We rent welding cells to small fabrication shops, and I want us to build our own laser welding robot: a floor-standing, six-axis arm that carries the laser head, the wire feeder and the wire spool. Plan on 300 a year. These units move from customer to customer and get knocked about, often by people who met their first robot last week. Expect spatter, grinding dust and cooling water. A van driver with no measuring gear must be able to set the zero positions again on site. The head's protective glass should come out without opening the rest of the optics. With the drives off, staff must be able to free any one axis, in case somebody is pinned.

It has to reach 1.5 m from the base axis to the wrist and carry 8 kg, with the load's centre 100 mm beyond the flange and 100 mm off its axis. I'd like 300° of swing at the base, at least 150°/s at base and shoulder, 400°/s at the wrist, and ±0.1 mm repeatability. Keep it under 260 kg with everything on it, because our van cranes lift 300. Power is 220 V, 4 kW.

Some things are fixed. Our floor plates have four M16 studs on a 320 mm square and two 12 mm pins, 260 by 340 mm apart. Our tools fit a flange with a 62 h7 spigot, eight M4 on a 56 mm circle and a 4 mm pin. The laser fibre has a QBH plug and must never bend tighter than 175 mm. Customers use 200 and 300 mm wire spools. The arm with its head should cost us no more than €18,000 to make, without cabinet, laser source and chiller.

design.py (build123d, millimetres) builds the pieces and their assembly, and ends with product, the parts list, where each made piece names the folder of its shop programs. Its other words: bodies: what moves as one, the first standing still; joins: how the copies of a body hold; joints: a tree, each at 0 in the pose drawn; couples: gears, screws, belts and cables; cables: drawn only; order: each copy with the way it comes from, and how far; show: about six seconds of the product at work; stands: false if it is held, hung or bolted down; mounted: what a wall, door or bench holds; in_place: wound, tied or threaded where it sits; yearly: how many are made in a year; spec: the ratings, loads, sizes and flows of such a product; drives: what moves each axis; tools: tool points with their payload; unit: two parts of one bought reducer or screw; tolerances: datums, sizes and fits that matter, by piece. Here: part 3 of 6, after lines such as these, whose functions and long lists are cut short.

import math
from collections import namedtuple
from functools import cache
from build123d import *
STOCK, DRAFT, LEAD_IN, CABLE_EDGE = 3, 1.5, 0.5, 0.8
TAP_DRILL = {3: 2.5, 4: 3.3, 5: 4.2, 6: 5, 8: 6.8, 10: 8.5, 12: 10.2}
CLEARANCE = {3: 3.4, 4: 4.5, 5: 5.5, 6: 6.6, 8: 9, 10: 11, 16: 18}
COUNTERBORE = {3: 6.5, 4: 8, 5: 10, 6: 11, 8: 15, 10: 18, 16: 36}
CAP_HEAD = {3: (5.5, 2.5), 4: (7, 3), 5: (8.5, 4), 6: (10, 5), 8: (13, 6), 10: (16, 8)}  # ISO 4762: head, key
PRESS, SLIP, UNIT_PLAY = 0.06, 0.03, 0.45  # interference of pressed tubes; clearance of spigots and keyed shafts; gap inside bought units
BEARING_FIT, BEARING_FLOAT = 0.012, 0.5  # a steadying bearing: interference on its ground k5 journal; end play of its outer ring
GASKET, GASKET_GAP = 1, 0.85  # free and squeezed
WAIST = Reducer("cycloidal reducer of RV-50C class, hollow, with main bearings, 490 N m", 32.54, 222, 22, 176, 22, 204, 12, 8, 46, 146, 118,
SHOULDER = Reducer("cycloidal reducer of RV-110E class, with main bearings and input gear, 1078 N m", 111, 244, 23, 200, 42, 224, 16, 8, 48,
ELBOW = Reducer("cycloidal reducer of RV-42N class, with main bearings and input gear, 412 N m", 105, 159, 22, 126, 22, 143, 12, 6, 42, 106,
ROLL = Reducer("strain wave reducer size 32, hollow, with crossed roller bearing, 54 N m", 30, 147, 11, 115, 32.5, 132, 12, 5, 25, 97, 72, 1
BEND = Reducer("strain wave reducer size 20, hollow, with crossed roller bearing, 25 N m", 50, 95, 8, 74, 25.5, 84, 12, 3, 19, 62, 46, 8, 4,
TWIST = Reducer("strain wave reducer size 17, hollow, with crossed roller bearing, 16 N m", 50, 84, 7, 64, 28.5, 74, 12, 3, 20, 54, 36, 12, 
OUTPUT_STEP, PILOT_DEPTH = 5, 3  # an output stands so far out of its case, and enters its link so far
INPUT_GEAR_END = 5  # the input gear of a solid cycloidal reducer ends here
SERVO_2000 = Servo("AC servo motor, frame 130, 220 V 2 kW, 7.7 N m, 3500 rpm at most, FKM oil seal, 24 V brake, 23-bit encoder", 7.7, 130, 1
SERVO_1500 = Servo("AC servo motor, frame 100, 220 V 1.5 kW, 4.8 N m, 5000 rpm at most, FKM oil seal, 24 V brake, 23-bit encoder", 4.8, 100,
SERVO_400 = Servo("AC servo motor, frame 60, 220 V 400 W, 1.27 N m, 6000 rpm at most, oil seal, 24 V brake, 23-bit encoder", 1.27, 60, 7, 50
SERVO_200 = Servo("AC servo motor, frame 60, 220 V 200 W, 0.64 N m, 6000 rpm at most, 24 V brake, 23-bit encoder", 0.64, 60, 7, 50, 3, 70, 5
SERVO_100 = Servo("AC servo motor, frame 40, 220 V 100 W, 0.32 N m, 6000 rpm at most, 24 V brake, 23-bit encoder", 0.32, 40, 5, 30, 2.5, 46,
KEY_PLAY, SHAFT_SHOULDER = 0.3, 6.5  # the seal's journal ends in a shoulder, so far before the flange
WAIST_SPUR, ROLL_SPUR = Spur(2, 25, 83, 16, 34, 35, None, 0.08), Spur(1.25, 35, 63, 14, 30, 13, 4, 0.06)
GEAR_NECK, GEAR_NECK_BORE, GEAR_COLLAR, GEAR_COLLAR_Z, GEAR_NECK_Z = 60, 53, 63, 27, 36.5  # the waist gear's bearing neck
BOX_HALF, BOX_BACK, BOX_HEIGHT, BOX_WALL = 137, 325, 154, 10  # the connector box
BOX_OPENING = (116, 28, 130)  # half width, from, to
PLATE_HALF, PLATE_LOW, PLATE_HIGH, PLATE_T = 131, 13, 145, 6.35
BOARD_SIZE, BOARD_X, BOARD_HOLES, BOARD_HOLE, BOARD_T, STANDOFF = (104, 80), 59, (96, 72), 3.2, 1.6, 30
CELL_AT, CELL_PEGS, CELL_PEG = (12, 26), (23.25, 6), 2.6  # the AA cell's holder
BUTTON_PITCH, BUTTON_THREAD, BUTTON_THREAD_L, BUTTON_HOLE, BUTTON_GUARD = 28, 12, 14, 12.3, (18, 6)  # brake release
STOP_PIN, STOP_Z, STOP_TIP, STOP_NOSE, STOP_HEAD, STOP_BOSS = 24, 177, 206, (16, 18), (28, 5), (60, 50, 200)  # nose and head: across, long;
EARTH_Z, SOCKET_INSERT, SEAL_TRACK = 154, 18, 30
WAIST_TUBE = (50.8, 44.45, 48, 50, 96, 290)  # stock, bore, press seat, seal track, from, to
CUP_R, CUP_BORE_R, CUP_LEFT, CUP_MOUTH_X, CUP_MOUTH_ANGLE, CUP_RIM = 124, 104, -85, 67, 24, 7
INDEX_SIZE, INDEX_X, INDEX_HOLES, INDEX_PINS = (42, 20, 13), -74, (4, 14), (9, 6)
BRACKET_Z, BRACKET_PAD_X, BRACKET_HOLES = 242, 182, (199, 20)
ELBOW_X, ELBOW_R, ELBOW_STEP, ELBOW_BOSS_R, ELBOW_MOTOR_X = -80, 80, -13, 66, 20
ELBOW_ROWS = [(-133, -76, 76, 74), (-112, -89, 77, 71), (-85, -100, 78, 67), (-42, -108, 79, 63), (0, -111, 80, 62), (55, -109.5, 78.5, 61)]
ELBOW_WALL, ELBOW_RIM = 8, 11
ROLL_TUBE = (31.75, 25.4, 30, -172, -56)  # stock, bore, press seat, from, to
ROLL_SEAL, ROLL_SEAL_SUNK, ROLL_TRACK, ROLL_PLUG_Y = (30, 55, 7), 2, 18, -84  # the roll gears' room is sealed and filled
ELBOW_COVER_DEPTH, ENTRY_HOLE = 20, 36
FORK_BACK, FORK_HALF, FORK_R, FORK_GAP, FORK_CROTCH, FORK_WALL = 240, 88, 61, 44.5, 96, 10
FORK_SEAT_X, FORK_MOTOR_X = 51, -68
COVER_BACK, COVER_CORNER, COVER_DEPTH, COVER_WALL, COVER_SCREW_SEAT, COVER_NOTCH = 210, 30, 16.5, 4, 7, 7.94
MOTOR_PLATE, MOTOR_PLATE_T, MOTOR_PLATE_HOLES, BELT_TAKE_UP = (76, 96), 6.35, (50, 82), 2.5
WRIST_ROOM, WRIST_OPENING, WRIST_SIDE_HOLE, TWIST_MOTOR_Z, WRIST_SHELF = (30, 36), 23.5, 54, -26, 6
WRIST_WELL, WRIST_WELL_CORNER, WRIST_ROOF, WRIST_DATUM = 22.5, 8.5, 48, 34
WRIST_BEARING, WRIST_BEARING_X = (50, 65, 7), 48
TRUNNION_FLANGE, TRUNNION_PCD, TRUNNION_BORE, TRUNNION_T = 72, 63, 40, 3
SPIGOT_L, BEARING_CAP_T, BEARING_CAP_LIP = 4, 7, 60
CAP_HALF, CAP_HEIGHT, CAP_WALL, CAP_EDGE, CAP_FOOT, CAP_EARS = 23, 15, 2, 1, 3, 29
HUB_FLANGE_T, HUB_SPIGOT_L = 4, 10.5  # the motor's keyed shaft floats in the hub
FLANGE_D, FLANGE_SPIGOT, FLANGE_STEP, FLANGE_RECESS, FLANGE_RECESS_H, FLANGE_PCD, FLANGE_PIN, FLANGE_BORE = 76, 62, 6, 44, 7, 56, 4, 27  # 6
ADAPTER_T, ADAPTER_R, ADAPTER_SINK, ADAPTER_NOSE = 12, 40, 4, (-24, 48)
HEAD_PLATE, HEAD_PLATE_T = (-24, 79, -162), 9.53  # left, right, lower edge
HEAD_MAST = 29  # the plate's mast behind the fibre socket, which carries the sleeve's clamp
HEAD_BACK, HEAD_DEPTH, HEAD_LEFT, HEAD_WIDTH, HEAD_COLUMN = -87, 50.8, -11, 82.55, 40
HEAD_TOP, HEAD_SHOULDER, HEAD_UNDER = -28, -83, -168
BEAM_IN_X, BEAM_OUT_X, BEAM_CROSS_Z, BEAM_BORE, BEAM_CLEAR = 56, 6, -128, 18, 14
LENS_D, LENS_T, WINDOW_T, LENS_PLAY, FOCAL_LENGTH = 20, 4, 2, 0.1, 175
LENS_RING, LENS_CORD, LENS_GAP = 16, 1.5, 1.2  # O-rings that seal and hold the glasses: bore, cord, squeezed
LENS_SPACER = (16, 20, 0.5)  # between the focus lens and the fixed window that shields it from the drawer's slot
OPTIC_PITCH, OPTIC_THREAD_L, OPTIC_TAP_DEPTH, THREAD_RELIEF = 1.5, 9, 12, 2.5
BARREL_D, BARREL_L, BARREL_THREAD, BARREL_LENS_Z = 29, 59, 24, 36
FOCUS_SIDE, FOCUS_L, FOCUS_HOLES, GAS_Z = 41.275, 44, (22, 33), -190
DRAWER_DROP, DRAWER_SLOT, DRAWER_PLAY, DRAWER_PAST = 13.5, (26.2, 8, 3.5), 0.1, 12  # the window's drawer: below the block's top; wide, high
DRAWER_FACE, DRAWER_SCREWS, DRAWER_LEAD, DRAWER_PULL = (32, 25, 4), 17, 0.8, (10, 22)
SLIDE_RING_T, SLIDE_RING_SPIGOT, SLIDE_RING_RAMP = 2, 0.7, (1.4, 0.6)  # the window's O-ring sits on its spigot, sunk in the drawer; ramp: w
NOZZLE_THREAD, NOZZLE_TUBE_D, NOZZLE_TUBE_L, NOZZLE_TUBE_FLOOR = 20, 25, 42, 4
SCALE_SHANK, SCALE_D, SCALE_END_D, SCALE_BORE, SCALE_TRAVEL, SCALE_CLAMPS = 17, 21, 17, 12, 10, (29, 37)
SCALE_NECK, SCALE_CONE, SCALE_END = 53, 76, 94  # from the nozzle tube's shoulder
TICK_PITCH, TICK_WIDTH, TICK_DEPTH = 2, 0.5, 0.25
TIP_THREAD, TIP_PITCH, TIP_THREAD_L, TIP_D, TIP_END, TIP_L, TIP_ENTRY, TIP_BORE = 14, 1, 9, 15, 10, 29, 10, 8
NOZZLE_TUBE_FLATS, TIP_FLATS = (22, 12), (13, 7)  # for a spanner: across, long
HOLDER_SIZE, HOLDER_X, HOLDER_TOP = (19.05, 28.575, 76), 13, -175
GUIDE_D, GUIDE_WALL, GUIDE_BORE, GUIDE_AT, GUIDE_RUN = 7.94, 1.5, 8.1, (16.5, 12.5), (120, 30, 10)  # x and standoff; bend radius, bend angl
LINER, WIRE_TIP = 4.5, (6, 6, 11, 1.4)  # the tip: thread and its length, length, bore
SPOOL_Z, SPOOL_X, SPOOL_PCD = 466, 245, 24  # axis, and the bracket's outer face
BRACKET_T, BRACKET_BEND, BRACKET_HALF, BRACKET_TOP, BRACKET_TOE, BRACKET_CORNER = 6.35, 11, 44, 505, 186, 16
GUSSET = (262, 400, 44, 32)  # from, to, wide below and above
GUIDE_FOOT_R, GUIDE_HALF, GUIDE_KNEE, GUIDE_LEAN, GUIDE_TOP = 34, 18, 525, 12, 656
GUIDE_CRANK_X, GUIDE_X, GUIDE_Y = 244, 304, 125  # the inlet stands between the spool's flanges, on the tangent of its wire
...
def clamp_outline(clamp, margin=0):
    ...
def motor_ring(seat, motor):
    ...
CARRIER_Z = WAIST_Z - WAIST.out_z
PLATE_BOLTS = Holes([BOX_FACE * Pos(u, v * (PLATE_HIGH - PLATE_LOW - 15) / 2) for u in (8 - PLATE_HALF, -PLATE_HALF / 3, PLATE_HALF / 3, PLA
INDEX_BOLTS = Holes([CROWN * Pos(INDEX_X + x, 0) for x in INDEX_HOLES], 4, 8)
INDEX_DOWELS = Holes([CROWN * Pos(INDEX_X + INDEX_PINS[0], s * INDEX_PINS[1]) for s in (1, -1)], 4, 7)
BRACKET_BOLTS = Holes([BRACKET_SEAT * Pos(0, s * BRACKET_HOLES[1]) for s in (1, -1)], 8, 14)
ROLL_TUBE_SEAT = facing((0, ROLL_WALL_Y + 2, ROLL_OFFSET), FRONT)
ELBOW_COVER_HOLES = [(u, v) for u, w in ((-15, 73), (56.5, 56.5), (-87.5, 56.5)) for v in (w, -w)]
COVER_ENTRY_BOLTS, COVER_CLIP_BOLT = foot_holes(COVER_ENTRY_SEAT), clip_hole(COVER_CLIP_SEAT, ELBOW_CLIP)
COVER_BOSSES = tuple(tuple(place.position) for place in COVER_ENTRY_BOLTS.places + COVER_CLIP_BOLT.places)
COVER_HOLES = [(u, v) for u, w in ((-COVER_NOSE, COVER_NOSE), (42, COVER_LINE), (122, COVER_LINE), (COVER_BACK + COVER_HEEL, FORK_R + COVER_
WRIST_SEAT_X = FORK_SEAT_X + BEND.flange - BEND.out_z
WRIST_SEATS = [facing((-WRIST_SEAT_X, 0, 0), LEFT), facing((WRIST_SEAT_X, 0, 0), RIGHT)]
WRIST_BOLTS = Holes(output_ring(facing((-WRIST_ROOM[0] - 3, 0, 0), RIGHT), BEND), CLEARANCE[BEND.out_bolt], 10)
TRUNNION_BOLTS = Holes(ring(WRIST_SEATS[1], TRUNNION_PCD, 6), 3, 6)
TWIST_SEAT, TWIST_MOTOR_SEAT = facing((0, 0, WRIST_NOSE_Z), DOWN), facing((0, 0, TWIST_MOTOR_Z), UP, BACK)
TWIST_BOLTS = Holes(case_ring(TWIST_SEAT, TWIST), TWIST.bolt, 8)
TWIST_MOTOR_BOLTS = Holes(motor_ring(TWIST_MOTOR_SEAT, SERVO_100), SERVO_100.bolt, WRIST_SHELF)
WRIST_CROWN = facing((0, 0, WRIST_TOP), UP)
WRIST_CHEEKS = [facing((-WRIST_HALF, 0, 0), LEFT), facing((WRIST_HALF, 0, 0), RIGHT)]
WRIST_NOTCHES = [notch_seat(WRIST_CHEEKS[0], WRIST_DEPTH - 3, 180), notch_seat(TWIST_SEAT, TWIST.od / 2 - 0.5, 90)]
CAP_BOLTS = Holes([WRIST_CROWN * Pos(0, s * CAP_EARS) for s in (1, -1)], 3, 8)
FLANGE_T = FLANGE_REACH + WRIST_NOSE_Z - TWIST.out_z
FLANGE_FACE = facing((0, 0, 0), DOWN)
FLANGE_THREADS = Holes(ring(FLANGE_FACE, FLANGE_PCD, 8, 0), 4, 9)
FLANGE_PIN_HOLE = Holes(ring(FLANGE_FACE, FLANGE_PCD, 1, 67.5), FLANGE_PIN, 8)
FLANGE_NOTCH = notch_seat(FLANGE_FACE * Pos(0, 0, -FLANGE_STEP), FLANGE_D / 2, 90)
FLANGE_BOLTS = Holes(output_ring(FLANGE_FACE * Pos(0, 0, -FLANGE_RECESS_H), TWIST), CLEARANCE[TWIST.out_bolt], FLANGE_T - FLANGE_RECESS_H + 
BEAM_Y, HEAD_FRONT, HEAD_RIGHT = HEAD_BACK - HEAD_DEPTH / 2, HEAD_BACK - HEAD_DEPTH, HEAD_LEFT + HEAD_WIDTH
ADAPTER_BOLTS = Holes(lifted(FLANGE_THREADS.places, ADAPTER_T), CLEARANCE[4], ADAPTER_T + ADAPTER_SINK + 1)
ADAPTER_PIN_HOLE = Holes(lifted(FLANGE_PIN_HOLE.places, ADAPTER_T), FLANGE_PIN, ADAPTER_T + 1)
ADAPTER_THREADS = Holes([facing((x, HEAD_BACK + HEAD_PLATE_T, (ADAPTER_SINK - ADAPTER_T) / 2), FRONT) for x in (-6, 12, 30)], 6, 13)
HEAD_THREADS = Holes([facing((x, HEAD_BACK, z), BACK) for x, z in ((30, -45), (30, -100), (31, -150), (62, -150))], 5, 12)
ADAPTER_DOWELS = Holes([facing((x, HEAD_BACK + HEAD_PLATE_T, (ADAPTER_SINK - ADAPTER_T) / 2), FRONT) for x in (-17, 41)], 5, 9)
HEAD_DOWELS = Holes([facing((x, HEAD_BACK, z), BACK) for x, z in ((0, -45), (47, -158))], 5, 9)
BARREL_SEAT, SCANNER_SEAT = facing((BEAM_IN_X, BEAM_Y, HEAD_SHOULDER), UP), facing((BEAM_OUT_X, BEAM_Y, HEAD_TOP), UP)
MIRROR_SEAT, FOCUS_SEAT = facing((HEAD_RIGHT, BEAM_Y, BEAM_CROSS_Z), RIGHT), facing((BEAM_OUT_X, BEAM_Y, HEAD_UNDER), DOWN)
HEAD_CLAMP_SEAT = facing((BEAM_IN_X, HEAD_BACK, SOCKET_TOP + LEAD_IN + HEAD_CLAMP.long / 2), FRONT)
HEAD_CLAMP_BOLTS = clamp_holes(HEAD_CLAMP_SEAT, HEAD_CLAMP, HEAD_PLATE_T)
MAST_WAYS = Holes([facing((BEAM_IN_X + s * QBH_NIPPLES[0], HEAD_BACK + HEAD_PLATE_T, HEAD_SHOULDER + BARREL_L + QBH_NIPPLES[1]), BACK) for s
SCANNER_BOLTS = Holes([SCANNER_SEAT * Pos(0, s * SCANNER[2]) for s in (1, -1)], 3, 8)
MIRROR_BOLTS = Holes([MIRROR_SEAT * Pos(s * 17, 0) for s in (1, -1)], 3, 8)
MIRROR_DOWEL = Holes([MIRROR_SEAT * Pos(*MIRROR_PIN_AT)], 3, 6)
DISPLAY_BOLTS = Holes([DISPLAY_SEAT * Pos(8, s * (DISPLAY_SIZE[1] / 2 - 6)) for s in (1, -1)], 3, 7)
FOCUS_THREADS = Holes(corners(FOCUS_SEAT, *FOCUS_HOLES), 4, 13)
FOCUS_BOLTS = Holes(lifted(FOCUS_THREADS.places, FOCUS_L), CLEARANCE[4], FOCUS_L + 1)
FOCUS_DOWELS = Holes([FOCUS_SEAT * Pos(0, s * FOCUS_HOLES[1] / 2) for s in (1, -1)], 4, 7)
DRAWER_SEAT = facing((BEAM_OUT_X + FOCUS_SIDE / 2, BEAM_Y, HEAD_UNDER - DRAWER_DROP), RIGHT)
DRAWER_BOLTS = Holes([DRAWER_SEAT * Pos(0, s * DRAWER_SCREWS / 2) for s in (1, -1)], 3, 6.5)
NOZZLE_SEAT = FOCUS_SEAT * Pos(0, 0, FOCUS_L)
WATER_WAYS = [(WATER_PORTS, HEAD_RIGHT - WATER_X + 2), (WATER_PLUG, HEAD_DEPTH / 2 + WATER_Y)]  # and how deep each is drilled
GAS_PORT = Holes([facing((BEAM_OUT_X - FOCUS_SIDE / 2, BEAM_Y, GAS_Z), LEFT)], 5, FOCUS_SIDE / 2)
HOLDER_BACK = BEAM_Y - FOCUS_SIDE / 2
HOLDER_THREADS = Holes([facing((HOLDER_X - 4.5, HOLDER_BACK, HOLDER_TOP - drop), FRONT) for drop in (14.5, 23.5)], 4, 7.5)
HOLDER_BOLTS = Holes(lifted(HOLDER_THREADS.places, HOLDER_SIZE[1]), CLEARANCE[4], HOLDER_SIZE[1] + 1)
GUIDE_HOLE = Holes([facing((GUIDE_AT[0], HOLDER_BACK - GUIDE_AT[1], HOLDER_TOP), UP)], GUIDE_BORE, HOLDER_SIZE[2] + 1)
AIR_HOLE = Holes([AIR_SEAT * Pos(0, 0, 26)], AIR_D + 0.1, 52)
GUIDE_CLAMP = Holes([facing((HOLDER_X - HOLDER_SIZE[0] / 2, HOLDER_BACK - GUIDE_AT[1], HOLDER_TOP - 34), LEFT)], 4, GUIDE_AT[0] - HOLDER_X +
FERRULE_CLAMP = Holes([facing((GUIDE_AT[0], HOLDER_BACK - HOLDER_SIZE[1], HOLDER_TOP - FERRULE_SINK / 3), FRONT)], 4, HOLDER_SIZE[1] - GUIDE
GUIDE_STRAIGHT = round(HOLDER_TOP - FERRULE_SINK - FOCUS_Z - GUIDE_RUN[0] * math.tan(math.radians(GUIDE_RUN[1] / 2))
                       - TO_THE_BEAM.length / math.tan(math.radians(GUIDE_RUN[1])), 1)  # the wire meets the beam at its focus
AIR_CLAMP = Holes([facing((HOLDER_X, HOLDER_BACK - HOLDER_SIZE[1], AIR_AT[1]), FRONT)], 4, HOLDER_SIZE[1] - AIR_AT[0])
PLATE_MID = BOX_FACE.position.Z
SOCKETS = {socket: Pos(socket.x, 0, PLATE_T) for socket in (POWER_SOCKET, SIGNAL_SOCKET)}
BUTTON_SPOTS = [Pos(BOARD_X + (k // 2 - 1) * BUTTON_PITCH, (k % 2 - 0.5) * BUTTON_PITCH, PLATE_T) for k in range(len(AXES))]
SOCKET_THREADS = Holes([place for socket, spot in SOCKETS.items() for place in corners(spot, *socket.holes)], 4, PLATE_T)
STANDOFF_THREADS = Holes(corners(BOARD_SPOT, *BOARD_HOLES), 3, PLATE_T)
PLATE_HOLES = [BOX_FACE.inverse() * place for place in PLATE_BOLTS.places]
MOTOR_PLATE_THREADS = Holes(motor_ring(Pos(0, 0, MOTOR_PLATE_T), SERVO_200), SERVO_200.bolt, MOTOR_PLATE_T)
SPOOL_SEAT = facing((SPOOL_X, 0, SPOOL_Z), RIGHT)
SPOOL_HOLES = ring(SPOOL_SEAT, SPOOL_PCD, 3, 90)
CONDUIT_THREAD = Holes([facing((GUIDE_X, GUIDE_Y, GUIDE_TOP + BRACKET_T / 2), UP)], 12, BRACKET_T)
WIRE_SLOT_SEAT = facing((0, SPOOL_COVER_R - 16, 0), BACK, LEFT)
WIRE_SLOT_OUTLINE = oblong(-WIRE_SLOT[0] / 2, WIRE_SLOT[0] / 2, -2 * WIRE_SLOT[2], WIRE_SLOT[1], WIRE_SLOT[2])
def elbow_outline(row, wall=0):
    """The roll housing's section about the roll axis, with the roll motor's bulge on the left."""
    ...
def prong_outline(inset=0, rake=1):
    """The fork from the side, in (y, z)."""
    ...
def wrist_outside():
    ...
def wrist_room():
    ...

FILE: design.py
def make_wrist_body():
    with BuildPart() as wrist:
        add(wrist_outside())
        add(wrist_room(), mode=Mode.SUBTRACT)
        for cheek in WRIST_CHEEKS:
            cleared_outline(cheek, square(100))
        cleared([WRIST_SEATS[0]], BEND.out_d)
        bored(WRIST_SEATS[0], WRIST_DATUM, 12)  # the trunnion's side is clocked on this
        cleared([WRIST_SEATS[1]], TRUNNION_FLANGE + 1)
        bored(WRIST_SEATS[1], WRIST_SIDE_HOLE, 12)
        cleared(WRIST_BOLTS.places, 7.5, 70)
        drilled(WRIST_BOLTS)
        cleared([TWIST_SEAT], TWIST.od + 6)
        bored(TWIST_SEAT, TWIST.body, TWIST.depth + 1)
        cleared_outline(WRIST_CROWN, square(50))
        cleared_outline(Pos(0, 0, WRIST_ROOF - 1), square(WRIST_OPENING, WRIST_WELL_CORNER), 20)
        cleared_outline(TWIST_MOTOR_SEAT, square(WRIST_WELL, WRIST_WELL_CORNER))
        rod([TWIST_MOTOR_SEAT], SERVO_100.pilot, -WRIST_SHELF - 1, 0, Mode.SUBTRACT)
        drilled(TWIST_MOTOR_BOLTS._replace(depth=WRIST_SHELF + 2))
        for holes in (TRUNNION_BOLTS, TWIST_BOLTS, CAP_BOLTS):
            tapped(holes)
        for notch in WRIST_NOTCHES:
            zero_notch(notch)
    return wrist.part


def fork_cover_outline(inset):
    return [(x, y, radius - 0.01) for x, y, radius in prong_outline(inset, 1.6)]


def elbow_cover_outline(inset):
    return elbow_outline(ELBOW_ROWS[-1], inset)


@cache
def cover_outside(section, depth):
    """A cover's dome: section(inset) gives its outline; the rim lies on z = 0, with stock below."""
    with BuildPart() as dome:
        loft([at_z(z, section(inset)) for z, inset in ((-STOCK, 0), (0.3 * depth, 0.5), (0.65 * depth, 2), (0.9 * depth, 5.5), (depth, 10))])
    return dome.part


@cache
def cover_room(section, depth, bosses=()):
    with BuildPart() as room:
        extrude(at_z(-STOCK, section(FORK_WALL - 0.5)), depth - COVER_WALL + STOCK, dir=UP, taper=10)
        for spot in bosses:
            turned([(0, -15), (6, -15), (7, 0), (0, 0)], Pos(*spot), Mode.SUBTRACT)
    return room.part


def cover_holes(spots):
    return Holes([Pos(*spot, COVER_SCREW_SEAT) for spot in spots], CLEARANCE[4], COVER_SCREW_SEAT + 1)


def cover_notches(section, spots):
    """The seats of the screws' heads; each opens along its x toward the rim."""
    rim = outline(section(0)).outer_wire()
    return [facing((*spot, COVER_SCREW_SEAT), UP, rim.closest_points(Vector(*spot))[0] - Vector(*spot)) for spot in spots]


def dished_cover(section, depth, spots, bosses=()):
    add(cover_outside(section, depth))
    add(cover_room(section, depth, bosses), mode=Mode.SUBTRACT)
    cleared_outline(facing((0, 0, 0), DOWN), square(320))
    for notch in cover_notches(section, spots):
        cleared_outline(notch, oblong(-COVER_NOTCH / 2, 2 * COVER_NOTCH, -COVER_NOTCH / 2, COVER_NOTCH / 2, COVER_NOTCH / 2), depth)
    drilled(cover_holes(spots))


def make_fork_cover():
    with BuildPart() as cover:
        dished_cover(fork_cover_outline, COVER_DEPTH, COVER_HOLES)
    return cover.part


def make_elbow_cover():
    with BuildPart() as cover:
        dished_cover(elbow_cover_outline, ELBOW_COVER_DEPTH, ELBOW_COVER_HOLES, COVER_BOSSES)
        rod([GROUND], ENTRY_HOLE, 0, ELBOW_COVER_DEPTH + 1, Mode.SUBTRACT)
        for holes in (COVER_ENTRY_BOLTS, COVER_CLIP_BOLT):
            tapped(holes)
    return cover.part


# ================================================================ gears, tubes and wrist parts
def gear_outline(spur, teeth):
    """Involute teeth, 20 degrees, the first on +x."""
    module, pitch = spur.module, spur.module * teeth / 2
    base, tip, root = pitch * math.cos(math.radians(20)), pitch + module, pitch - 1.25 * module
    form = max(base, pitch - 0.85 * module)

    def involute(radius):
        pressure = math.acos(base / radius)
        return math.tan(pressure) - pressure

    def spot(radius, turn):
        return Vector(radius * math.cos(turn), radius * math.sin(turn))

    def flank(radius, turn, side):
        return spot(radius, turn + side * ((math.pi * module - 2 * spur.backlash) / (4 * pitch) + involute(pitch) - involute(radius)))

    edges, step = [], 2 * math.pi / teeth
    for turn in (k * step for k in range(teeth)):
        edges += [Edge.make_three_point_arc(*(flank(r, turn, -1) for r in (form, pitch, tip))),
                  Edge.make_three_point_arc(flank(tip, turn, -1), spot(tip, turn), flank(tip, turn, 1)),
                  Edge.make_three_point_arc(*(flank(r, turn, 1) for r in (tip, pitch, form))),
                  Edge.make_three_point_arc(flank(form, turn, 1), spot(root, turn + step / 2), flank(form, turn + step, -1))]
    return Face(Wire(edges))


def set_screw_hole(spur, motor):
    return Holes([facing((spur.hub / 2, 0, spur.face + spur.hub_l / 2), RIGHT)], spur.set_screw, spur.hub / 2 - motor.shaft / 2 + 2)


def pinion(spur, motor):
    length = spur.face + spur.hub_l
    with BuildPart() as gear:
        extrude(gear_outline(spur, spur.pinion), spur.face, dir=UP)
        turned([(0, spur.face), (spur.hub / 2, spur.face), (spur.hub / 2, length - LEAD_IN), (spur.hub / 2 - LEAD_IN, length), (0, length)])
        bored(Pos(0, 0, length), motor.shaft, length)
        keyway(motor, 0, length)
        if spur.set_screw:
            drilled(set_screw_hole(spur, motor))
    return gear.part


def make_waist_pinion():
    return pinion(WAIST_SPUR, SERVO_2000)


def make_roll_pinion():
    return pinion(ROLL_SPUR, SERVO_400)


def wheel_bolts(spur, unit):
    return Holes(ring(Pos(0, 0, spur.face), unit.in_pcd, 6, 0), CLEARANCE[unit.in_bolt], spur.face)


def make_waist_gear():
    face, neck = WAIST_SPUR.face, (GEAR_NECK + BEARING_FIT) / 2
    with BuildPart() as gear:
        extrude(gear_outline(WAIST_SPUR, WAIST_SPUR.wheel), face, dir=UP)
        turned([(0, face), (GEAR_COLLAR / 2, face), (GEAR_COLLAR / 2, GEAR_COLLAR_Z), (neck, GEAR_COLLAR_Z), (neck, GEAR_NECK_Z - LEAD_IN), (neck - LEAD_IN, GEAR_NECK_Z), (0, GEAR_NECK_Z)])
        rod([GROUND], GEAR_NECK_BORE, 0, GEAR_NECK_Z, Mode.SUBTRACT)
        bored(facing((0, 0, 0), DOWN), WAIST.in_d, PILOT_DEPTH)
        drilled(wheel_bolts(WAIST_SPUR, WAIST))
    return gear.part


def make_roll_gear():  # runs with its pinion in semi-fluid grease, which is pumped in at the left plug until it leaves the right
    with BuildPart() as gear:
        extrude(gear_outline(ROLL_SPUR, ROLL_SPUR.wheel), ROLL_SPUR.face, dir=UP)
        rod([GROUND], ROLL.bore, 0, ROLL_SPUR.face, Mode.SUBTRACT)
        bored(facing((0, 0, 0), DOWN), ROLL.in_d, PILOT_DEPTH)
        drilled(wheel_bolts(ROLL_SPUR, ROLL))
    return gear.part


def make_waist_tube():
    stock, bore, seat, track, low, high = WAIST_TUBE
    seat_r, track_z = (seat + PRESS) / 2, high - SEAL_TRACK
    with BuildPart() as tube:
        turned([(bore / 2, low + CABLE_EDGE), (bore / 2 + CABLE_EDGE, low), (seat_r - LEAD_IN, low), (seat_r, low + LEAD_IN), (seat_r, CARRIER_Z), (stock / 2, CARRIER_Z), (stock / 2, track_z), (track / 2, track_z),
                (track / 2, high - 3), (track / 2 - 1, high), (bore / 2 + CABLE_EDGE, high), (bore / 2, high - CABLE_EDGE)])
    return tube.part


def make_roll_tube():
    """Stands on its shoulder at z = 0, lines the roll reducer's hollow shaft, and ends in the track of the roll seal."""
    stock, bore, seat, front, back = ROLL_TUBE
    low, high = (ROLL_TUBE_SEAT.position.Y - end for end in (back, front))
    seat_r, track_r = (seat + PRESS) / 2, ROLL_SEAL[0] / 2
    with BuildPart() as tube:
        turned([(bore / 2, low + CABLE_EDGE), (bore / 2 + CABLE_EDGE, low), (seat_r - LEAD_IN, low), (seat_r, low + LEAD_IN), (seat_r, 0), (stock / 2, 0), (stock / 2, high - ROLL_TRACK),
                (track_r, high - ROLL_TRACK), (track_r, high - 3), (track_r - 1, high), (bore / 2 + CABLE_EDGE, high), (bore / 2, high - CABLE_EDGE)])
    return tube.part


TRUNNION_HOLES = Holes(ring(Pos(0, 0, TRUNNION_T), TRUNNION_PCD, 6), CLEARANCE[3], TRUNNION_T)
TRUNNION_SHOULDER = WRIST_BEARING_X - WRIST_SEAT_X
TRUNNION_END = TRUNNION_SHOULDER + WRIST_BEARING[2]


def make_trunnion():
    spigot, journal, flange = (WRIST_SIDE_HOLE - SLIP) / 2, (WRIST_BEARING[0] + BEARING_FIT) / 2, TRUNNION_FLANGE / 2
    with BuildPart() as trunnion:
        turned([(TRUNNION_BORE / 2, -SPIGOT_L), (spigot - LEAD_IN, -SPIGOT_L), (spigot, LEAD_IN - SPIGOT_L), (spigot, 0), (flange, 0), (flange, TRUNNION_T), (journal + 2, TRUNNION_T),
                (journal + 2, TRUNNION_SHOULDER), (journal, TRUNNION_SHOULDER), (journal, TRUNNION_END - LEAD_IN), (journal - LEAD_IN, TRUNNION_END),
                (TRUNNION_BORE / 2 + CABLE_EDGE, TRUNNION_END), (TRUNNION_BORE / 2, TRUNNION_END - CABLE_EDGE)])
        drilled(TRUNNION_HOLES)
    return trunnion.part


BEARING_CAP_HOLES = Holes(ring(Pos(0, 0, BEARING_CAP_T), BEND.pcd, 6), CLEARANCE[3], BEARING_CAP_T)
BEARING_CAP_LOW = WRIST_BEARING_X - FORK_SEAT_X


def make_bearing_cap():  # the bearing finds its own depth in the seat, and is set there with retaining compound
    spigot, low = (BEND.body - SLIP) / 2, BEARING_CAP_LOW
    with BuildPart() as cap:
        turned([(BEARING_CAP_LIP / 2, low), (spigot - LEAD_IN, low), (spigot, low + LEAD_IN), (spigot, 0), (BEND.od / 2, 0), (BEND.od / 2, BEARING_CAP_T), (BEARING_CAP_LIP / 2, BEARING_CAP_T)])
        bored(facing((0, 0, low), DOWN), WRIST_BEARING[1] + SLIP, WRIST_BEARING[2] + BEARING_FLOAT)
        drilled(BEARING_CAP_HOLES)
    return cap.part


HUB_HOLES = Holes(ring(Pos(0, 0, HUB_FLANGE_T), TWIST.in_pcd, 6, 0), CLEARANCE[3], HUB_FLANGE_T)


def make_twist_hub():
    spigot = (TWIST.bore - SLIP) / 2
    with BuildPart() as hub:
        turned([(0, -HUB_SPIGOT_L), (spigot - LEAD_IN, -HUB_SPIGOT_L), (spigot, LEAD_IN - HUB_SPIGOT_L), (spigot, 0), (TWIST.in_d / 2, 0), (TWIST.in_d / 2, HUB_FLANGE_T), (0, HUB_FLANGE_T)])
        rod([GROUND], SERVO_100.shaft, -HUB_SPIGOT_L, HUB_FLANGE_T, Mode.SUBTRACT)
        keyway(SERVO_100, -HUB_SPIGOT_L, HUB_FLANGE_T)
        drilled(HUB_HOLES)
    return hub.part


def make_tool_flange():
    """The tool face lies on z = 0."""
    spigot, top = (FLANGE_SPIGOT - SLIP) / 2, FLANGE_T + PILOT_DEPTH
    with BuildPart() as flange:
        turned([(0, 0), (spigot - 0.3, 0), (spigot, 0.3), (spigot, FLANGE_STEP), (FLANGE_D / 2 - 1, FLANGE_STEP), (FLANGE_D / 2, FLANGE_STEP + 1), (FLANGE_D / 2, top), (0, top)])
        bored(FLANGE_FACE, FLANGE_RECESS, FLANGE_RECESS_H)
        bored(Pos(0, 0, top), TWIST.out_d, PILOT_DEPTH)
        rod([GROUND], FLANGE_BORE, 0, top, Mode.SUBTRACT)
        drilled(FLANGE_BOLTS)
        tapped(FLANGE_THREADS)
        blind(FLANGE_PIN_HOLE)
        zero_notch(FLANGE_NOTCH)
    return flange.part


CAP_FOOT_OUTLINE, CAP_OUTLINE, CAP_POCKET = oblong(-CAP_HALF - 5, CAP_HALF + 5, -CAP_EARS - 4.5, CAP_EARS + 4.5, 6), square(CAP_HALF, 4), square(CAP_HALF - CAP_WALL, 3.5)
CAP_HOLES = Holes([Pos(0, s * CAP_EARS, CAP_FOOT) for s in (1, -1)], CLEARANCE[3], CAP_FOOT)


def make_twist_cap():
    with BuildPart() as cap:
        extrude(at_z(0, CAP_FOOT_OUTLINE), CAP_FOOT, dir=UP)
        extrude(at_z(0, CAP_OUTLINE), CAP_HEIGHT, dir=UP)
        chamfer(cap.faces().sort_by(Axis.Z)[-1].edges(), CAP_EDGE)
        extrude(at_z(0, CAP_POCKET), CAP_HEIGHT - CAP_WALL, dir=UP, mode=Mode.SUBTRACT)
        drilled(CAP_HOLES)
    return cap.part


# ================================================================ blocks, plates and gaskets
INDEX_BLOCK_HOLES = Holes([Pos(x, 0, INDEX_SIZE[2] - INDEX_BOLTS.d - 1) for x in INDEX_HOLES], CLEARANCE[INDEX_BOLTS.d], INDEX_SIZE[2] - INDEX_BOLTS.d)
INDEX_PIN_HOLES = Holes([Pos(INDEX_PINS[0], s * INDEX_PINS[1], INDEX_SIZE[2]) for s in (1, -1)], INDEX_DOWELS.d, INDEX_SIZE[2])
INDEX_NOTCH = notch_seat(Pos(0, 0, INDEX_SIZE[2]), INDEX_SIZE[0] / 2, 180)


def make_index_block():
    with BuildPart() as block:
        Box(*INDEX_SIZE, align=STANDING)
        cleared(INDEX_BLOCK_HOLES.places, COUNTERBORE[INDEX_BOLTS.d], INDEX_SIZE[2])
        for holes in (INDEX_BLOCK_HOLES, INDEX_PIN_HOLES):
            drilled(holes)
        zero_notch(INDEX_NOTCH)
    return block.part


def make_stop_pin():  # its head bears on z = 0
    shank, long, (nose, nose_l), (head, head_l) = (STOP_PIN - SLIP) / 2, BOX_BACK - STOP_TIP, STOP_NOSE, STOP_HEAD
    with BuildPart() as pin:
        turned([(0, -long), (nose / 2, -long), (shank, nose_l - long), (shank, 0), (head / 2, 0), (head / 2, head_l - LEAD_IN), (head / 2 - LEAD_IN, head_l), (0, head_l)])
    return pin.part


def plate_outline():
    half = (PLATE_HIGH - PLATE_LOW) / 2
    return oblong(-PLATE_HALF, PLATE_HALF, -half, half, 6)


def make_connector_plate():
    with BuildPart() as plate:
        with BuildSketch():
            add(outline(plate_outline()))
            for socket in SOCKETS:
                with Locations((socket.x, 0)):
                    RectangleRounded(*socket.cut, 2, mode=Mode.SUBTRACT)
            with Locations(*PLATE_HOLES):
                Circle(CLEARANCE[PLATE_BOLTS.d] / 2, mode=Mode.SUBTRACT)
        extrude(amount=PLATE_T)
        for holes in (SOCKET_THREADS, STANDOFF_THREADS, Holes(BUTTON_SPOTS, BUTTON_HOLE, PLATE_T)):
            drilled(holes)
    return plate.part


def make_motor_plate():  # its slots tighten the belt
    with BuildPart() as plate:
        with BuildSketch():
            RectangleRounded(*MOTOR_PLATE, 8)
            Circle((SERVO_200.pilot + 0.4) / 2, mode=Mode.SUBTRACT)
            with Locations(*corners(GROUND, *MOTOR_PLATE_HOLES)):
                SlotCenterToCenter(2 * BELT_TAKE_UP, CLEARANCE[4] + 0.3, mode=Mode.SUBTRACT)
        extrude(amount=MOTOR_PLATE_T)
        drilled(MOTOR_PLATE_THREADS)
    return plate.part


def gasket(outer, inner, spots, bolt):
    with BuildPart() as sheet:
        with BuildSketch():
            add(outline(outer))
            add(outline(inner), mode=Mode.SUBTRACT)
            with Locations(*spots):
                Circle(CLEARANCE[bolt] / 2, mode=Mode.SUBTRACT)
        extrude(amount=GASKET)
    return sheet.part


def make_fork_gasket():
    return gasket(prong_outline(0.3), prong_outline(FORK_WALL), COVER_HOLES, 4)


def make_elbow_gasket():
    return gasket(elbow_cover_outline(0.3), elbow_cover_outline(ELBOW_RIM), ELBOW_COVER_HOLES, 4)


def make_plate_gasket():
    half, low, high = BOX_OPENING
    return gasket(plate_outline(), oblong(-half, half, PLATE_MID - high, PLATE_MID - low, 8), PLATE_HOLES, PLATE_BOLTS.d)


def make_twist_gasket():
    return gasket(CAP_FOOT_OUTLINE, CAP_POCKET, lifted(CAP_HOLES.places, -CAP_FOOT), CAP_BOLTS.d)


def make_board():  # brake supply and encoder battery
    with BuildPart() as board:
        with BuildSketch():
            Rectangle(*BOARD_SIZE)
            with Locations(*corners(GROUND, *BOARD_HOLES)):
                Circle(BOARD_HOLE / 2, mode=Mode.SUBTRACT)
            with Locations(*[(CELL_AT[0] + s * CELL_PEGS[0], CELL_AT[1] - s * CELL_PEGS[1]) for s in (1, -1)]):
                Circle(CELL_PEG / 2, mode=Mode.SUBTRACT)
        extrude(amount=BOARD_T)
    return board.part


# ================================================================ spool holder
def folded(line):
    """The edge view of bracket steel that is folded along a middle line."""
    ways = [(Vector(*b) - Vector(*a)).normalized() for a, b in zip(line, line[1:])]
    sides = []
    for side in (1, -1):
        points = []
        for k, spot in enumerate(line):
            before, after = ways[max(k - 1, 0)], ways[min(k, len(ways) - 1)]
            mitre = Vector(-(before + after).Y, (before + after).X) * (side * BRACKET_T / 2 / (1 + before.dot(after)))
            turn = before.cross(after).Z * side
            points.append((spot[0] + mitre.X, spot[1] + mitre.Y, 0 if abs(turn) < 1e-6 else BRACKET_BEND + BRACKET_T * (turn < 0)))
        sides.append(points)
    return sides[0] + sides[1][::-1]


def make_spool_bracket():
    mid, foot = SPOOL_X - BRACKET_T / 2, BRACKET_Z + BRACKET_T / 2
    low, high, wide, narrow = GUSSET
    web = -BRACKET_HALF - BRACKET_BEND - BRACKET_T / 2
    with BuildPart() as bracket:
        extrude(at_z(low, folded([(mid, 10 - BRACKET_HALF), (mid, web), (SPOOL_X - wide, web)])), high - low, dir=UP)
        extrude(at_y(web - 5, [(SPOOL_X - wide, low), (SPOOL_X - narrow, high), (SPOOL_X - wide, high)]), 10, dir=BACK, mode=Mode.SUBTRACT)
        extrude(at_y(-BRACKET_HALF, folded([(BRACKET_TOE, foot), (mid, foot), (mid, BRACKET_TOP)])), 2 * BRACKET_HALF, dir=BACK)
        fillet(bracket.edges().filter_by(Axis.X).group_by(Axis.Z)[-1], BRACKET_CORNER)
        rod(BRACKET_BOLTS.places, CLEARANCE[8], 0, BRACKET_T, Mode.SUBTRACT)
        drilled(Holes(SPOOL_HOLES, CLEARANCE[6], BRACKET_T))
    return bracket.part


def guide_line():
    mid = SPOOL_X - 1.5 * BRACKET_T
    return [(mid, SPOOL_Z), (mid, GUIDE_KNEE), (mid - (GUIDE_TOP - GUIDE_KNEE) * math.tan(math.radians(GUIDE_LEAN)), GUIDE_TOP), (GUIDE_CRANK_X, GUIDE_TOP)]


def guide_crank():
    """The arm's top, from above: it slants back to the inlet."""
    start, end = Vector(GUIDE_CRANK_X, 0), Vector(GUIDE_X, GUIDE_Y)
    slant = math.degrees(math.atan2(GUIDE_Y, GUIDE_X - GUIDE_CRANK_X))
    return Pos((start + end) / 2) * Rot(0, 0, slant) * outline(oblong(-(end - start).length / 2 - GUIDE_HALF, (end - start).length / 2 + GUIDE_HALF, -GUIDE_HALF, GUIDE_HALF, GUIDE_HALF))


def make_guide_arm():
    with BuildPart() as arm:
        extrude(at_y(-GUIDE_HALF, folded(guide_line())), 2 * GUIDE_HALF, dir=BACK)
        rod([SPOOL_SEAT], 2 * GUIDE_FOOT_R, -2 * BRACKET_T, -BRACKET_T)
        extrude(Pos(0, 0, GUIDE_TOP - BRACKET_T / 2) * guide_crank(), BRACKET_T, dir=UP)
        drilled(Holes(SPOOL_HOLES, CLEARANCE[6], 2 * BRACKET_T))
        drilled(CONDUIT_THREAD)
    return arm.part


def make_spool_disc():  # lies behind the axle's shoulder, so the screws clamp steel only
    with BuildPart() as disc:
        with BuildSketch():
            Circle(SPOOL_COVER_R)
            Circle((SPOOL_SPIGOT + 0.4) / 2, mode=Mode.SUBTRACT)
        extrude(amount=SPOOL_DISC_T)
    return disc.part


def spool_cover_profile(inset, low=0):
    lean, top = math.tan(math.radians(SPOOL_COVER_DRAFT)), SPOOL_COVER_DEPTH - inset
    return [(0, low), (SPOOL_COVER_R - inset - low * lean, low), (SPOOL_COVER_R - inset - top * lean, top, SPOOL_COVER_EDGE - inset), (0, top)]


def make_spool_cover():
    with BuildPart() as cover:
        turned(spool_cover_profile(0, SPOOL_COVER_GAP))
        turned(spool_cover_profile(SPOOL_COVER_WALL), mode=Mode.SUBTRACT)
        drilled(Holes([Pos(0, 0, SPOOL_COVER_DEPTH)], CLEARANCE[6], 5))
        cleared_outline(WIRE_SLOT_SEAT, WIRE_SLOT_OUTLINE, 20)
    return cover.part


# ================================================================ laser head, in the tool flange's frame
def adapter_outline():
    left, right = ADAPTER_NOSE
    front = HEAD_BACK + HEAD_PLATE_T
    return [(left, front, 3), (right, front, 3), (ADAPTER_R, -10, 60), (ADAPTER_R, ADAPTER_R, ADAPTER_R - 1), (-ADAPTER_R, ADAPTER_R, ADAPTER_R - 1), (-ADAPTER_R, -16, 60)]


def make_head_adapter():
    with BuildPart() as adapter:
        extrude(at_z(-ADAPTER_T, adapter_outline()), ADAPTER_T + ADAPTER_SINK, dir=UP)
        bored(Pos(0, 0, ADAPTER_SINK), FLANGE_SPIGOT, ADAPTER_SINK)
        for holes in (ADAPTER_BOLTS._replace(depth=ADAPTER_T), ADAPTER_PIN_HOLE._replace(depth=ADAPTER_T)):
            drilled(holes)
        tapped(ADAPTER_THREADS)
        blind(ADAPTER_DOWELS)
    return adapter.part


PLATE_PIN_HOLES = [Holes(places, HEAD_DOWELS.d, HEAD_PLATE_T) for places in (flipped(ADAPTER_DOWELS.places), lifted(HEAD_DOWELS.places, HEAD_PLATE_T))]

def make_head_plate():
    left, right, low = HEAD_PLATE
    mast_left, mast_right, top = BEAM_IN_X - HEAD_MAST / 2, BEAM_IN_X + HEAD_MAST / 2, ADAPTER_SINK + 6
    neck = HEAD_CLAMP_SEAT.position.Z
    with BuildPart() as plate:
        extrude(at_y(HEAD_BACK, [(left, low, 6), (right, low, 6), (right, HEAD_SHOULDER + 10, 20), (mast_right, HEAD_TOP - 15, 20), (mast_right, neck), (mast_left, neck), (mast_left, top, 3), (left, top, 6)]),
                HEAD_PLATE_T, dir=BACK)
        extrude(HEAD_CLAMP_SEAT * outline(clamp_outline(HEAD_CLAMP)), HEAD_PLATE_T, dir=BACK)
        for holes in (HEAD_CLAMP_BOLTS, MAST_WAYS):
            drilled(holes)
        for holes in (ADAPTER_THREADS, HEAD_THREADS):
            rod(holes.places, CLEARANCE[holes.d], 0, HEAD_PLATE_T, Mode.SUBTRACT)
        for pair in PLATE_PIN_HOLES:
            drilled(dowel_hole(pair))
            extrude(dowel_slot(pair), pair.depth, dir=FRONT, mode=Mode.SUBTRACT)
    return plate.part


def optic_thread(seat, d):
    """A fine female thread, and its flat-bottomed core hole."""
    rod([seat], d, -OPTIC_TAP_DEPTH, 0, Mode.SUBTRACT)
    rod([seat], d - OPTIC_PITCH, -OPTIC_TAP_DEPTH - 2 * OPTIC_PITCH, 0, Mode.SUBTRACT)


BEAM_WAYS = [Holes([BARREL_SEAT], BEAM_CLEAR, HEAD_SHOULDER - BEAM_CROSS_Z), Holes([MIRROR_SEAT], BEAM_BORE, HEAD_RIGHT - BEAM_OUT_X)]
SCANNER_BORE = Holes([SCANNER_SEAT], BEAM_BORE, HEAD_TOP - HEAD_UNDER)


def make_head_body():
    with BuildPart() as body:
        extrude(at_y(HEAD_FRONT, [(HEAD_LEFT, HEAD_UNDER), (HEAD_RIGHT, HEAD_UNDER), (HEAD_RIGHT, HEAD_SHOULDER), (HEAD_COLUMN, HEAD_SHOULDER), (HEAD_COLUMN, HEAD_TOP), (HEAD_LEFT, HEAD_TOP)]), HEAD_DEPTH, dir=BACK)
        optic_thread(BARREL_SEAT, BARREL_THREAD)
        for holes in (SCANNER_BORE, *BEAM_WAYS):
            drilled(holes)
        for holes in (HEAD_THREADS, SCANNER_BOLTS, MIRROR_BOLTS, DISPLAY_BOLTS, FOCUS_THREADS):
            tapped(holes)
        for holes in (HEAD_DOWELS, FOCUS_DOWELS, MIRROR_DOWEL):
            blind(holes)
        for port, depth in WATER_WAYS:
            blind(Holes(port.places, TAP_DRILL[port.d], depth))
            drilled(port)
    return body.part


SHIELD_Z = LENS_T + LENS_SPACER[2]  # the fixed window lies so far below the block's top
LENS_POCKET, WINDOW_POCKET = SHIELD_Z + WINDOW_T + LENS_GAP, WINDOW_T + LENS_GAP + SLIDE_RING_T - DRAWER_PLAY / 2
FOCUS_PIN_HOLES = FOCUS_DOWELS._replace(places=flipped(FOCUS_DOWELS.places), depth=6)
DRAWER_DEPTH = FOCUS_SIDE / 2 + DRAWER_PAST
WINDOW_SEAT = facing((0, (DRAWER_SLOT[1] - DRAWER_PLAY) / 2, -FOCUS_SIDE / 2 - GASKET_GAP), BACK)
DRAWER_HOLES = Holes([Pos(0, s * DRAWER_SCREWS / 2, DRAWER_FACE[2]) for s in (1, -1)], CLEARANCE[DRAWER_BOLTS.d], DRAWER_FACE[2])
PULL_THREAD = Holes([Pos(0, 0, DRAWER_FACE[2])], 3, 6)
DRAWER_OUTLINE = oblong(-DRAWER_FACE[0] / 2, DRAWER_FACE[0] / 2, -DRAWER_FACE[1] / 2, DRAWER_FACE[1] / 2, 3)


def drawer_section(play=0):
    wide, high, corner = DRAWER_SLOT
    return oblong((play - wide) / 2, (wide - play) / 2, (play - high) / 2, (high - play) / 2, corner)


def make_focus_block():  # dowelled to the body; its lens stays sealed in while the window is changed
    with BuildPart() as focus:
        extrude(FOCUS_SEAT * outline(square(FOCUS_SIDE / 2)), FOCUS_L, dir=DOWN)
        rod([FOCUS_SEAT], BEAM_CLEAR, 0, FOCUS_L, Mode.SUBTRACT)
        rod([FOCUS_SEAT], LENS_D + LENS_PLAY, 0, LENS_POCKET, Mode.SUBTRACT)
        optic_thread(NOZZLE_SEAT, NOZZLE_THREAD)
        for holes in (FOCUS_BOLTS, GAS_PORT):
            drilled(holes)
        cleared_outline(DRAWER_SEAT * Pos(0, 0, -DRAWER_DEPTH), drawer_section(), DRAWER_DEPTH)
        extrude(DRAWER_SEAT * Pos(0, 0, -DRAWER_LEAD) * outline(drawer_section()), DRAWER_LEAD, dir=RIGHT, taper=-45, mode=Mode.SUBTRACT)  # leads the slide ring in
        for holes in (HOLDER_THREADS, DRAWER_BOLTS):
            tapped(holes)
        blind(dowel_hole(FOCUS_PIN_HOLES))
        extrude(dowel_slot(FOCUS_PIN_HOLES), FOCUS_PIN_HOLES.depth, dir=DOWN, mode=Mode.SUBTRACT)
    return focus.part


def make_window_drawer():
    """Its face plate stands on z = 0; the window lies on a ledge, under its O-ring and the slide ring."""
    with BuildPart() as drawer:
        extrude(at_z(0, DRAWER_OUTLINE), DRAWER_FACE[2], dir=UP)
        extrude(at_z(0, drawer_section(DRAWER_PLAY)), DRAWER_DEPTH, dir=DOWN)
        chamfer(drawer.faces().sort_by(Axis.Z)[0].edges(), LEAD_IN)
        rod([WINDOW_SEAT], LENS_D + LENS_PLAY, -WINDOW_POCKET, 0, Mode.SUBTRACT)
        for holes in (Holes([WINDOW_SEAT], BEAM_CLEAR, DRAWER_SLOT[1]), DRAWER_HOLES):
            drilled(holes)
        tapped(PULL_THREAD)
    return drawer.part


def make_slide_ring():
    """Slides under the slot's roof and seals on it; the O-ring beneath only springs, and holds the window down."""
    bore, spigot, rim, (wide, high) = BEAM_CLEAR / 2, LENS_RING / 2, LENS_D / 2, SLIDE_RING_RAMP
    with BuildPart() as slide:
        turned([(bore, -SLIDE_RING_SPIGOT), (spigot, -SLIDE_RING_SPIGOT), (spigot, 0), (rim, 0), (rim, SLIDE_RING_T - high), (rim - wide, SLIDE_RING_T), (bore, SLIDE_RING_T)])
    return slide.part


def make_drawer_gasket():
    return gasket(DRAWER_OUTLINE, drawer_section(-0.4), lifted(DRAWER_HOLES.places, -DRAWER_FACE[2]), DRAWER_BOLTS.d)


def threaded_spigot(d, length=OPTIC_THREAD_L, pitch=OPTIC_PITCH):
    """Corners of a male thread below z = 0, with its chamfer and relief."""
    root = d / 2 - 0.75 * pitch
    return [(root, -length), (d / 2, 0.75 * pitch - length), (d / 2, -THREAD_RELIEF), (root, -THREAD_RELIEF), (root, 0)]


def make_collimator_barrel():  # both its threads are set with a thread locker that gives off no vapour
    with BuildPart() as barrel:
        turned([(BEAM_CLEAR / 2, -OPTIC_THREAD_L), *threaded_spigot(BARREL_THREAD), (BARREL_D / 2, 0), (BARREL_D / 2, BARREL_L - LEAD_IN), (BARREL_D / 2 - LEAD_IN, BARREL_L), (BEAM_CLEAR / 2, BARREL_L)])
        rod([GROUND], LENS_D + LENS_PLAY, BARREL_LENS_Z, BARREL_L, Mode.SUBTRACT)
        optic_thread(Pos(0, 0, BARREL_L), BARREL_THREAD)
    return barrel.part


NOZZLE_TUBE_FLAT_SEAT, TIP_FLAT_SEAT = Pos(0, 0, NOZZLE_TUBE_L - NOZZLE_TUBE_FLATS[1]), facing((0, 0, TIP_FLATS[1]), DOWN)
SCALE_CLAMP = Holes([facing((NOZZLE_TUBE_D / 2, 0, z), RIGHT) for z in SCALE_CLAMPS], 4, (NOZZLE_TUBE_D - SCALE_SHANK) / 2)
SCALE_TOP, TIP_THREADS = NOZZLE_TUBE_FLOOR + SCALE_TRAVEL + 1, Holes([Pos(0, 0, SCALE_END)], TIP_THREAD, TIP_THREAD_L + 2)
TICKS = [NOZZLE_TUBE_L + at for at in range(-SCALE_TRAVEL, SCALE_TRAVEL + 1, TICK_PITCH)]  # read at the nozzle tube's end


def make_nozzle_tube():
    wide, bore = NOZZLE_TUBE_D / 2, BEAM_CLEAR / 2
    with BuildPart() as tube:
        turned([(bore, -OPTIC_THREAD_L), *threaded_spigot(NOZZLE_THREAD), (wide, 0), (wide, NOZZLE_TUBE_L - LEAD_IN), (wide - LEAD_IN, NOZZLE_TUBE_L), (bore, NOZZLE_TUBE_L)])
        bored(Pos(0, 0, NOZZLE_TUBE_L), SCALE_SHANK, NOZZLE_TUBE_L - NOZZLE_TUBE_FLOOR)
        flats(NOZZLE_TUBE_FLAT_SEAT, *NOZZLE_TUBE_FLATS)
        drilled(SCALE_CLAMP._replace(depth=SCALE_CLAMP.depth + 1))
    return tube.part


def scale_profile():
    """The graduated tube's outside, in the nozzle tube's frame, from its shank to its nozzle end."""
    shank, body = (SCALE_SHANK - SLIP) / 2, SCALE_D / 2
    return [(shank - LEAD_IN, SCALE_TOP), (shank, SCALE_TOP + LEAD_IN), (shank, SCALE_NECK), (body - LEAD_IN, SCALE_NECK), (body, SCALE_NECK + LEAD_IN), (body, SCALE_CONE), (SCALE_END_D / 2, SCALE_END)]


def make_graduated_tube():
    with BuildPart() as tube:
        turned([(SCALE_BORE / 2, SCALE_TOP), *scale_profile(), (SCALE_BORE / 2, SCALE_END)])
        for at in TICKS:
            turned(oblong((SCALE_SHANK - SLIP) / 2 - TICK_DEPTH, SCALE_D / 2, at - TICK_WIDTH / 2, at + TICK_WIDTH / 2), mode=Mode.SUBTRACT)
        rod(TIP_THREADS.places, TIP_THREAD - TIP_PITCH, -TIP_THREADS.depth - 3 * TIP_PITCH, 0, Mode.SUBTRACT)
        drilled(TIP_THREADS)
    return tube.part


def make_nozzle():
    with BuildPart() as nozzle:
        turned([(TIP_ENTRY / 2, -TIP_THREAD_L), *threaded_spigot(TIP_THREAD, TIP_THREAD_L, TIP_PITCH), (TIP_D / 2, 0), (TIP_D / 2, TIP_L / 2), (TIP_END / 2, TIP_L),
                (TIP_BORE / 2, TIP_L), (TIP_BORE / 2, TIP_L / 2)])
        flats(TIP_FLAT_SEAT, *TIP_FLATS)
    return nozzle.part


def make_guide_holder():
    wide, deep, high = HOLDER_SIZE
    with BuildPart() as holder:
        extrude(at_z(HOLDER_TOP, oblong(HOLDER_X - wide / 2, HOLDER_X + wide / 2, HOLDER_BACK - deep, HOLDER_BACK)), high, dir=DOWN)
        for holes in (HOLDER_BOLTS, GUIDE_HOLE, AIR_HOLE, GUIDE_CLAMP, FERRULE_CLAMP, AIR_CLAMP):
            drilled(holes)
    return holder.part


def hollow_sweep(path, d, bore):
    with BuildSketch(Plane(path @ 0, z_dir=path % 0)) as section:
        Circle(d / 2)
        Circle(bore / 2, mode=Mode.SUBTRACT)
    sweep(section.sketch, path)


def guide_path():
    """Runs down from z = 0, then bends toward +x."""
    radius, angle, nose = GUIDE_RUN
    with BuildLine(Plane.XZ, mode=Mode.PRIVATE) as path:
        top = Line((0, 0), (0, -GUIDE_STRAIGHT))
        bend = JernArc(top @ 1, top % 1, radius, angle)
        Line(bend @ 1, bend @ 1 + (bend % 1) * nose)
    return path.wire()


GUIDE_END = facing(guide_path() @ 1, tuple(guide_path() % 1), BACK)
GUIDE_THREAD = Holes([GUIDE_END], WIRE_TIP[0], WIRE_TIP[1] + 2)


def make_wire_guide():
    with BuildPart() as guide:
        hollow_sweep(guide_path(), GUIDE_D, GUIDE_D - 2 * GUIDE_WALL)
        drilled(GUIDE_THREAD)
    return guide.part


# ================================================================ bought units
INPUT_GEARS = {SHOULDER: (SERVO_2000, CUP_LEFT), ELBOW: (SERVO_1500, ELBOW_X - ELBOW_MOTOR_X)}  # solid reducers: motor, and where its flange lies
SEALED_MOTORS, SEALED_REDUCERS = (SERVO_2000, SERVO_400), (WAIST, SHOULDER, ELBOW, ROLL)  # an O-ring lies in the flange
OPEN_MOTORS, BRAKE_RIBS = (SERVO_2000, SERVO_1500), 48


def is_cycloidal(unit):
    return unit.name.startswith("cycloidal")


def input_profile(unit, play=0):
    """Outline of a reducer's input shaft."""
    if unit in INPUT_GEARS:
        motor, flange = INPUT_GEARS[unit]
        shoulder, end = flange + motor.shaft_l + 8, INPUT_GEAR_END
    else:
        shoulder, end = -unit.depth - 1, 0 if is_cycloidal(unit) else unit.out_z + 1
    end = unit.out_z + 2 if play else end
    shaft, cam, low, high = unit.shaft / 2 + play, 0.3 * unit.body + play, 5 - unit.depth - play, 11 - unit.depth + play
    wave_generator = [] if is_cycloidal(unit) else [(shaft, low), (cam, low), (cam, high), (shaft, high)]
    return [(0, unit.in_z), (unit.in_d / 2 + play, unit.in_z), (unit.in_d / 2 + play, shoulder + play), (shaft, shoulder + play), *wave_generator, (shaft, end), (0, end)]


def output_low(unit):
    return 8 - unit.depth if is_cycloidal(unit) else 2


def output_threads(unit):
    return Holes(output_ring(Pos(0, 0, unit.out_z), unit), unit.out_bolt, 2 * unit.out_bolt)


def input_threads(unit):
    return Holes(ring(facing((0, 0, unit.in_z), DOWN), unit.in_pcd, 6, 0), unit.in_bolt, 2 * unit.in_bolt)


def make_reducer_case(unit):
    body, top, room = unit.body / 2, unit.out_z - OUTPUT_STEP, unit.out_d / 2 + UNIT_PLAY
    with BuildPart() as case:
        turned([(0, -unit.depth), (body - 0.8, -unit.depth), (body, 0.8 - unit.depth), (body, 0), (unit.od / 2, 0), (unit.od / 2, unit.flange), (body, unit.flange), (body, top - 0.8), (body - 0.8, top),
                (room, top), (room, output_low(unit) - UNIT_PLAY), (0, output_low(unit) - UNIT_PLAY)])
        turned(input_profile(unit, UNIT_PLAY), mode=Mode.SUBTRACT)
        rod(case_ring(GROUND, unit), CLEARANCE[unit.bolt], 0, unit.flange, Mode.SUBTRACT)
        if unit in SEALED_REDUCERS:
            face_groove(unit.body, facing((0, 0, 0), DOWN))
    return case.part


def make_reducer_output(unit):
    radius = unit.out_d / 2
    with BuildPart() as output:
        turned([(0, output_low(unit)), (radius, output_low(unit)), (radius, unit.out_z - LEAD_IN), (radius - LEAD_IN, unit.out_z), (0, unit.out_z)])
        turned(input_profile(unit, UNIT_PLAY), mode=Mode.SUBTRACT)
        drilled(output_threads(unit))
    return output.part


def make_reducer_input(unit):
    with BuildPart() as shaft:
        turned(input_profile(unit))
        if unit in INPUT_GEARS:
            motor, flange = INPUT_GEARS[unit]
            bored(facing((0, 0, unit.in_z), DOWN), motor.shaft, flange + motor.shaft_l - unit.in_z)
            keyway(motor, unit.in_z, flange + motor.shaft_l)
            rod([GROUND], CLEARANCE[unit.in_bolt], unit.in_z, INPUT_GEAR_END, Mode.SUBTRACT)
        else:
            rod([GROUND], unit.bore, unit.in_z, unit.out_z + 1, Mode.SUBTRACT)
            drilled(input_threads(unit))
    return shaft.part


def fluted(motor):
    """A servo's section: a square whose corners are fluted for the screws."""
    flute = CAP_HEAD[motor.bolt][0] / 2 + 1.5
    inner, half, edge = motor.pcd / 2 * math.cos(math.pi / 4) - flute, motor.frame / 2 - 0.5, motor.frame / 50
    quarter = [(half, inner, edge), (inner, inner, flute), (inner, half, edge)]
    return [(x * c - y * s, x * s + y * c, r) for c, s in ((1, 0), (0, 1), (-1, 0), (0, -1)) for x, y, r in quarter]


def lead_places(motor):
    """Where the power and the encoder cable leave a motor."""
    power, encoder = motor.leads
    return [facing((0, -motor.frame / 2 - motor.socket - motor.plug, power), FRONT), facing((0, -(motor.cap if encoder > motor.brake else motor.frame) / 2 - motor.socket, encoder), FRONT)]


def sockets(motor, low, high):
    """The keyed plugs that stand on a motor between two heights."""
    for place, z, plug, size in zip(lead_places(motor), motor.leads, (motor.plug, 0), (0.25, 0.17)):
        if low <= z < high:
            extrude(place * Pos(0, 0, -plug) * outline(square(size * motor.frame / 2, 1)), motor.socket + 6, dir=BACK)
            if plug:
                rod([place], 0.14 * motor.frame, -plug, 0)


def screw_heads(places, across):
    """The heads of a bought unit's own screws."""
    rod(places, across, 0, 0.6 * across)
    with BuildSketch(*[Plane(place) for place in lifted(places, 0.6 * across)]) as keys:
        RegularPolygon(across / 4, 6, major_radius=False)
    extrude(keys.sketch, -0.4 * across, mode=Mode.SUBTRACT)


def rotor_profile(motor, play=0):
    shaft, core = (motor.shaft - SLIP) / 2 + play, 0.27 * motor.frame + play
    front = motor.flange + 6 - play
    journal = [(shaft, -SHAFT_SHOULDER), (motor.seal[0] / 2 + play, -SHAFT_SHOULDER), (motor.seal[0] / 2 + play, front)] if motor.seal else [(shaft, front)]
    return [(0, -motor.shaft_l), (shaft - LEAD_IN, -motor.shaft_l), (shaft, LEAD_IN - motor.shaft_l), *journal, (core, front), (core, motor.stator - 8 + play),
            (shaft, motor.stator - 8 + play), (shaft, motor.brake + 8 + play), (0, motor.brake + 8 + play)]


def seal_seat(motor):
    """The back of a motor's oil seal, whose lip looks toward the grease."""
    return facing((0, 0, motor.seal[2] - motor.pilot_h), DOWN)


def shaft_thread(motor):
    d = 6 if motor.shaft > 20 else 5 if motor.shaft > 10 else 3
    return Holes([facing((0, 0, -motor.shaft_l), DOWN)], d, 2.5 * d)


@cache
def make_servo_stator(motor):
    half = motor.frame / 2
    with BuildPart() as stator:
        extrude(at_z(0, square(half, motor.frame / 9)), motor.flange, dir=UP)
        turned([(0, -motor.pilot_h), (motor.pilot / 2 - LEAD_IN, -motor.pilot_h), (motor.pilot / 2, LEAD_IN - motor.pilot_h), (motor.pilot / 2, 0), (0, 0)])
        extrude(at_z(motor.flange, fluted(motor)), motor.stator - motor.flange, dir=UP)
        for turn in range(0, 360, 90):  # cooling channels
            for side in (1, -1):
                extrude(Rot(0, 0, turn) * at_z(motor.flange + 4, oblong(0.95 * half, half, *sorted((side * 0.36 * half, side * 0.5 * half)))), motor.stator - motor.flange - 8, dir=UP, mode=Mode.SUBTRACT)
        sockets(motor, 0, motor.stator)
        turned(rotor_profile(motor, UNIT_PLAY), mode=Mode.SUBTRACT)
        rod(motor_ring(GROUND, motor), CLEARANCE[motor.bolt], 0, motor.flange, Mode.SUBTRACT)
        if motor in SEALED_MOTORS:
            face_groove(motor.pilot, facing((0, 0, 0), DOWN))
        if motor.seal:
            rod([seal_seat(motor)], motor.seal[1], 0, motor.seal[2], Mode.SUBTRACT)
    return stator.part
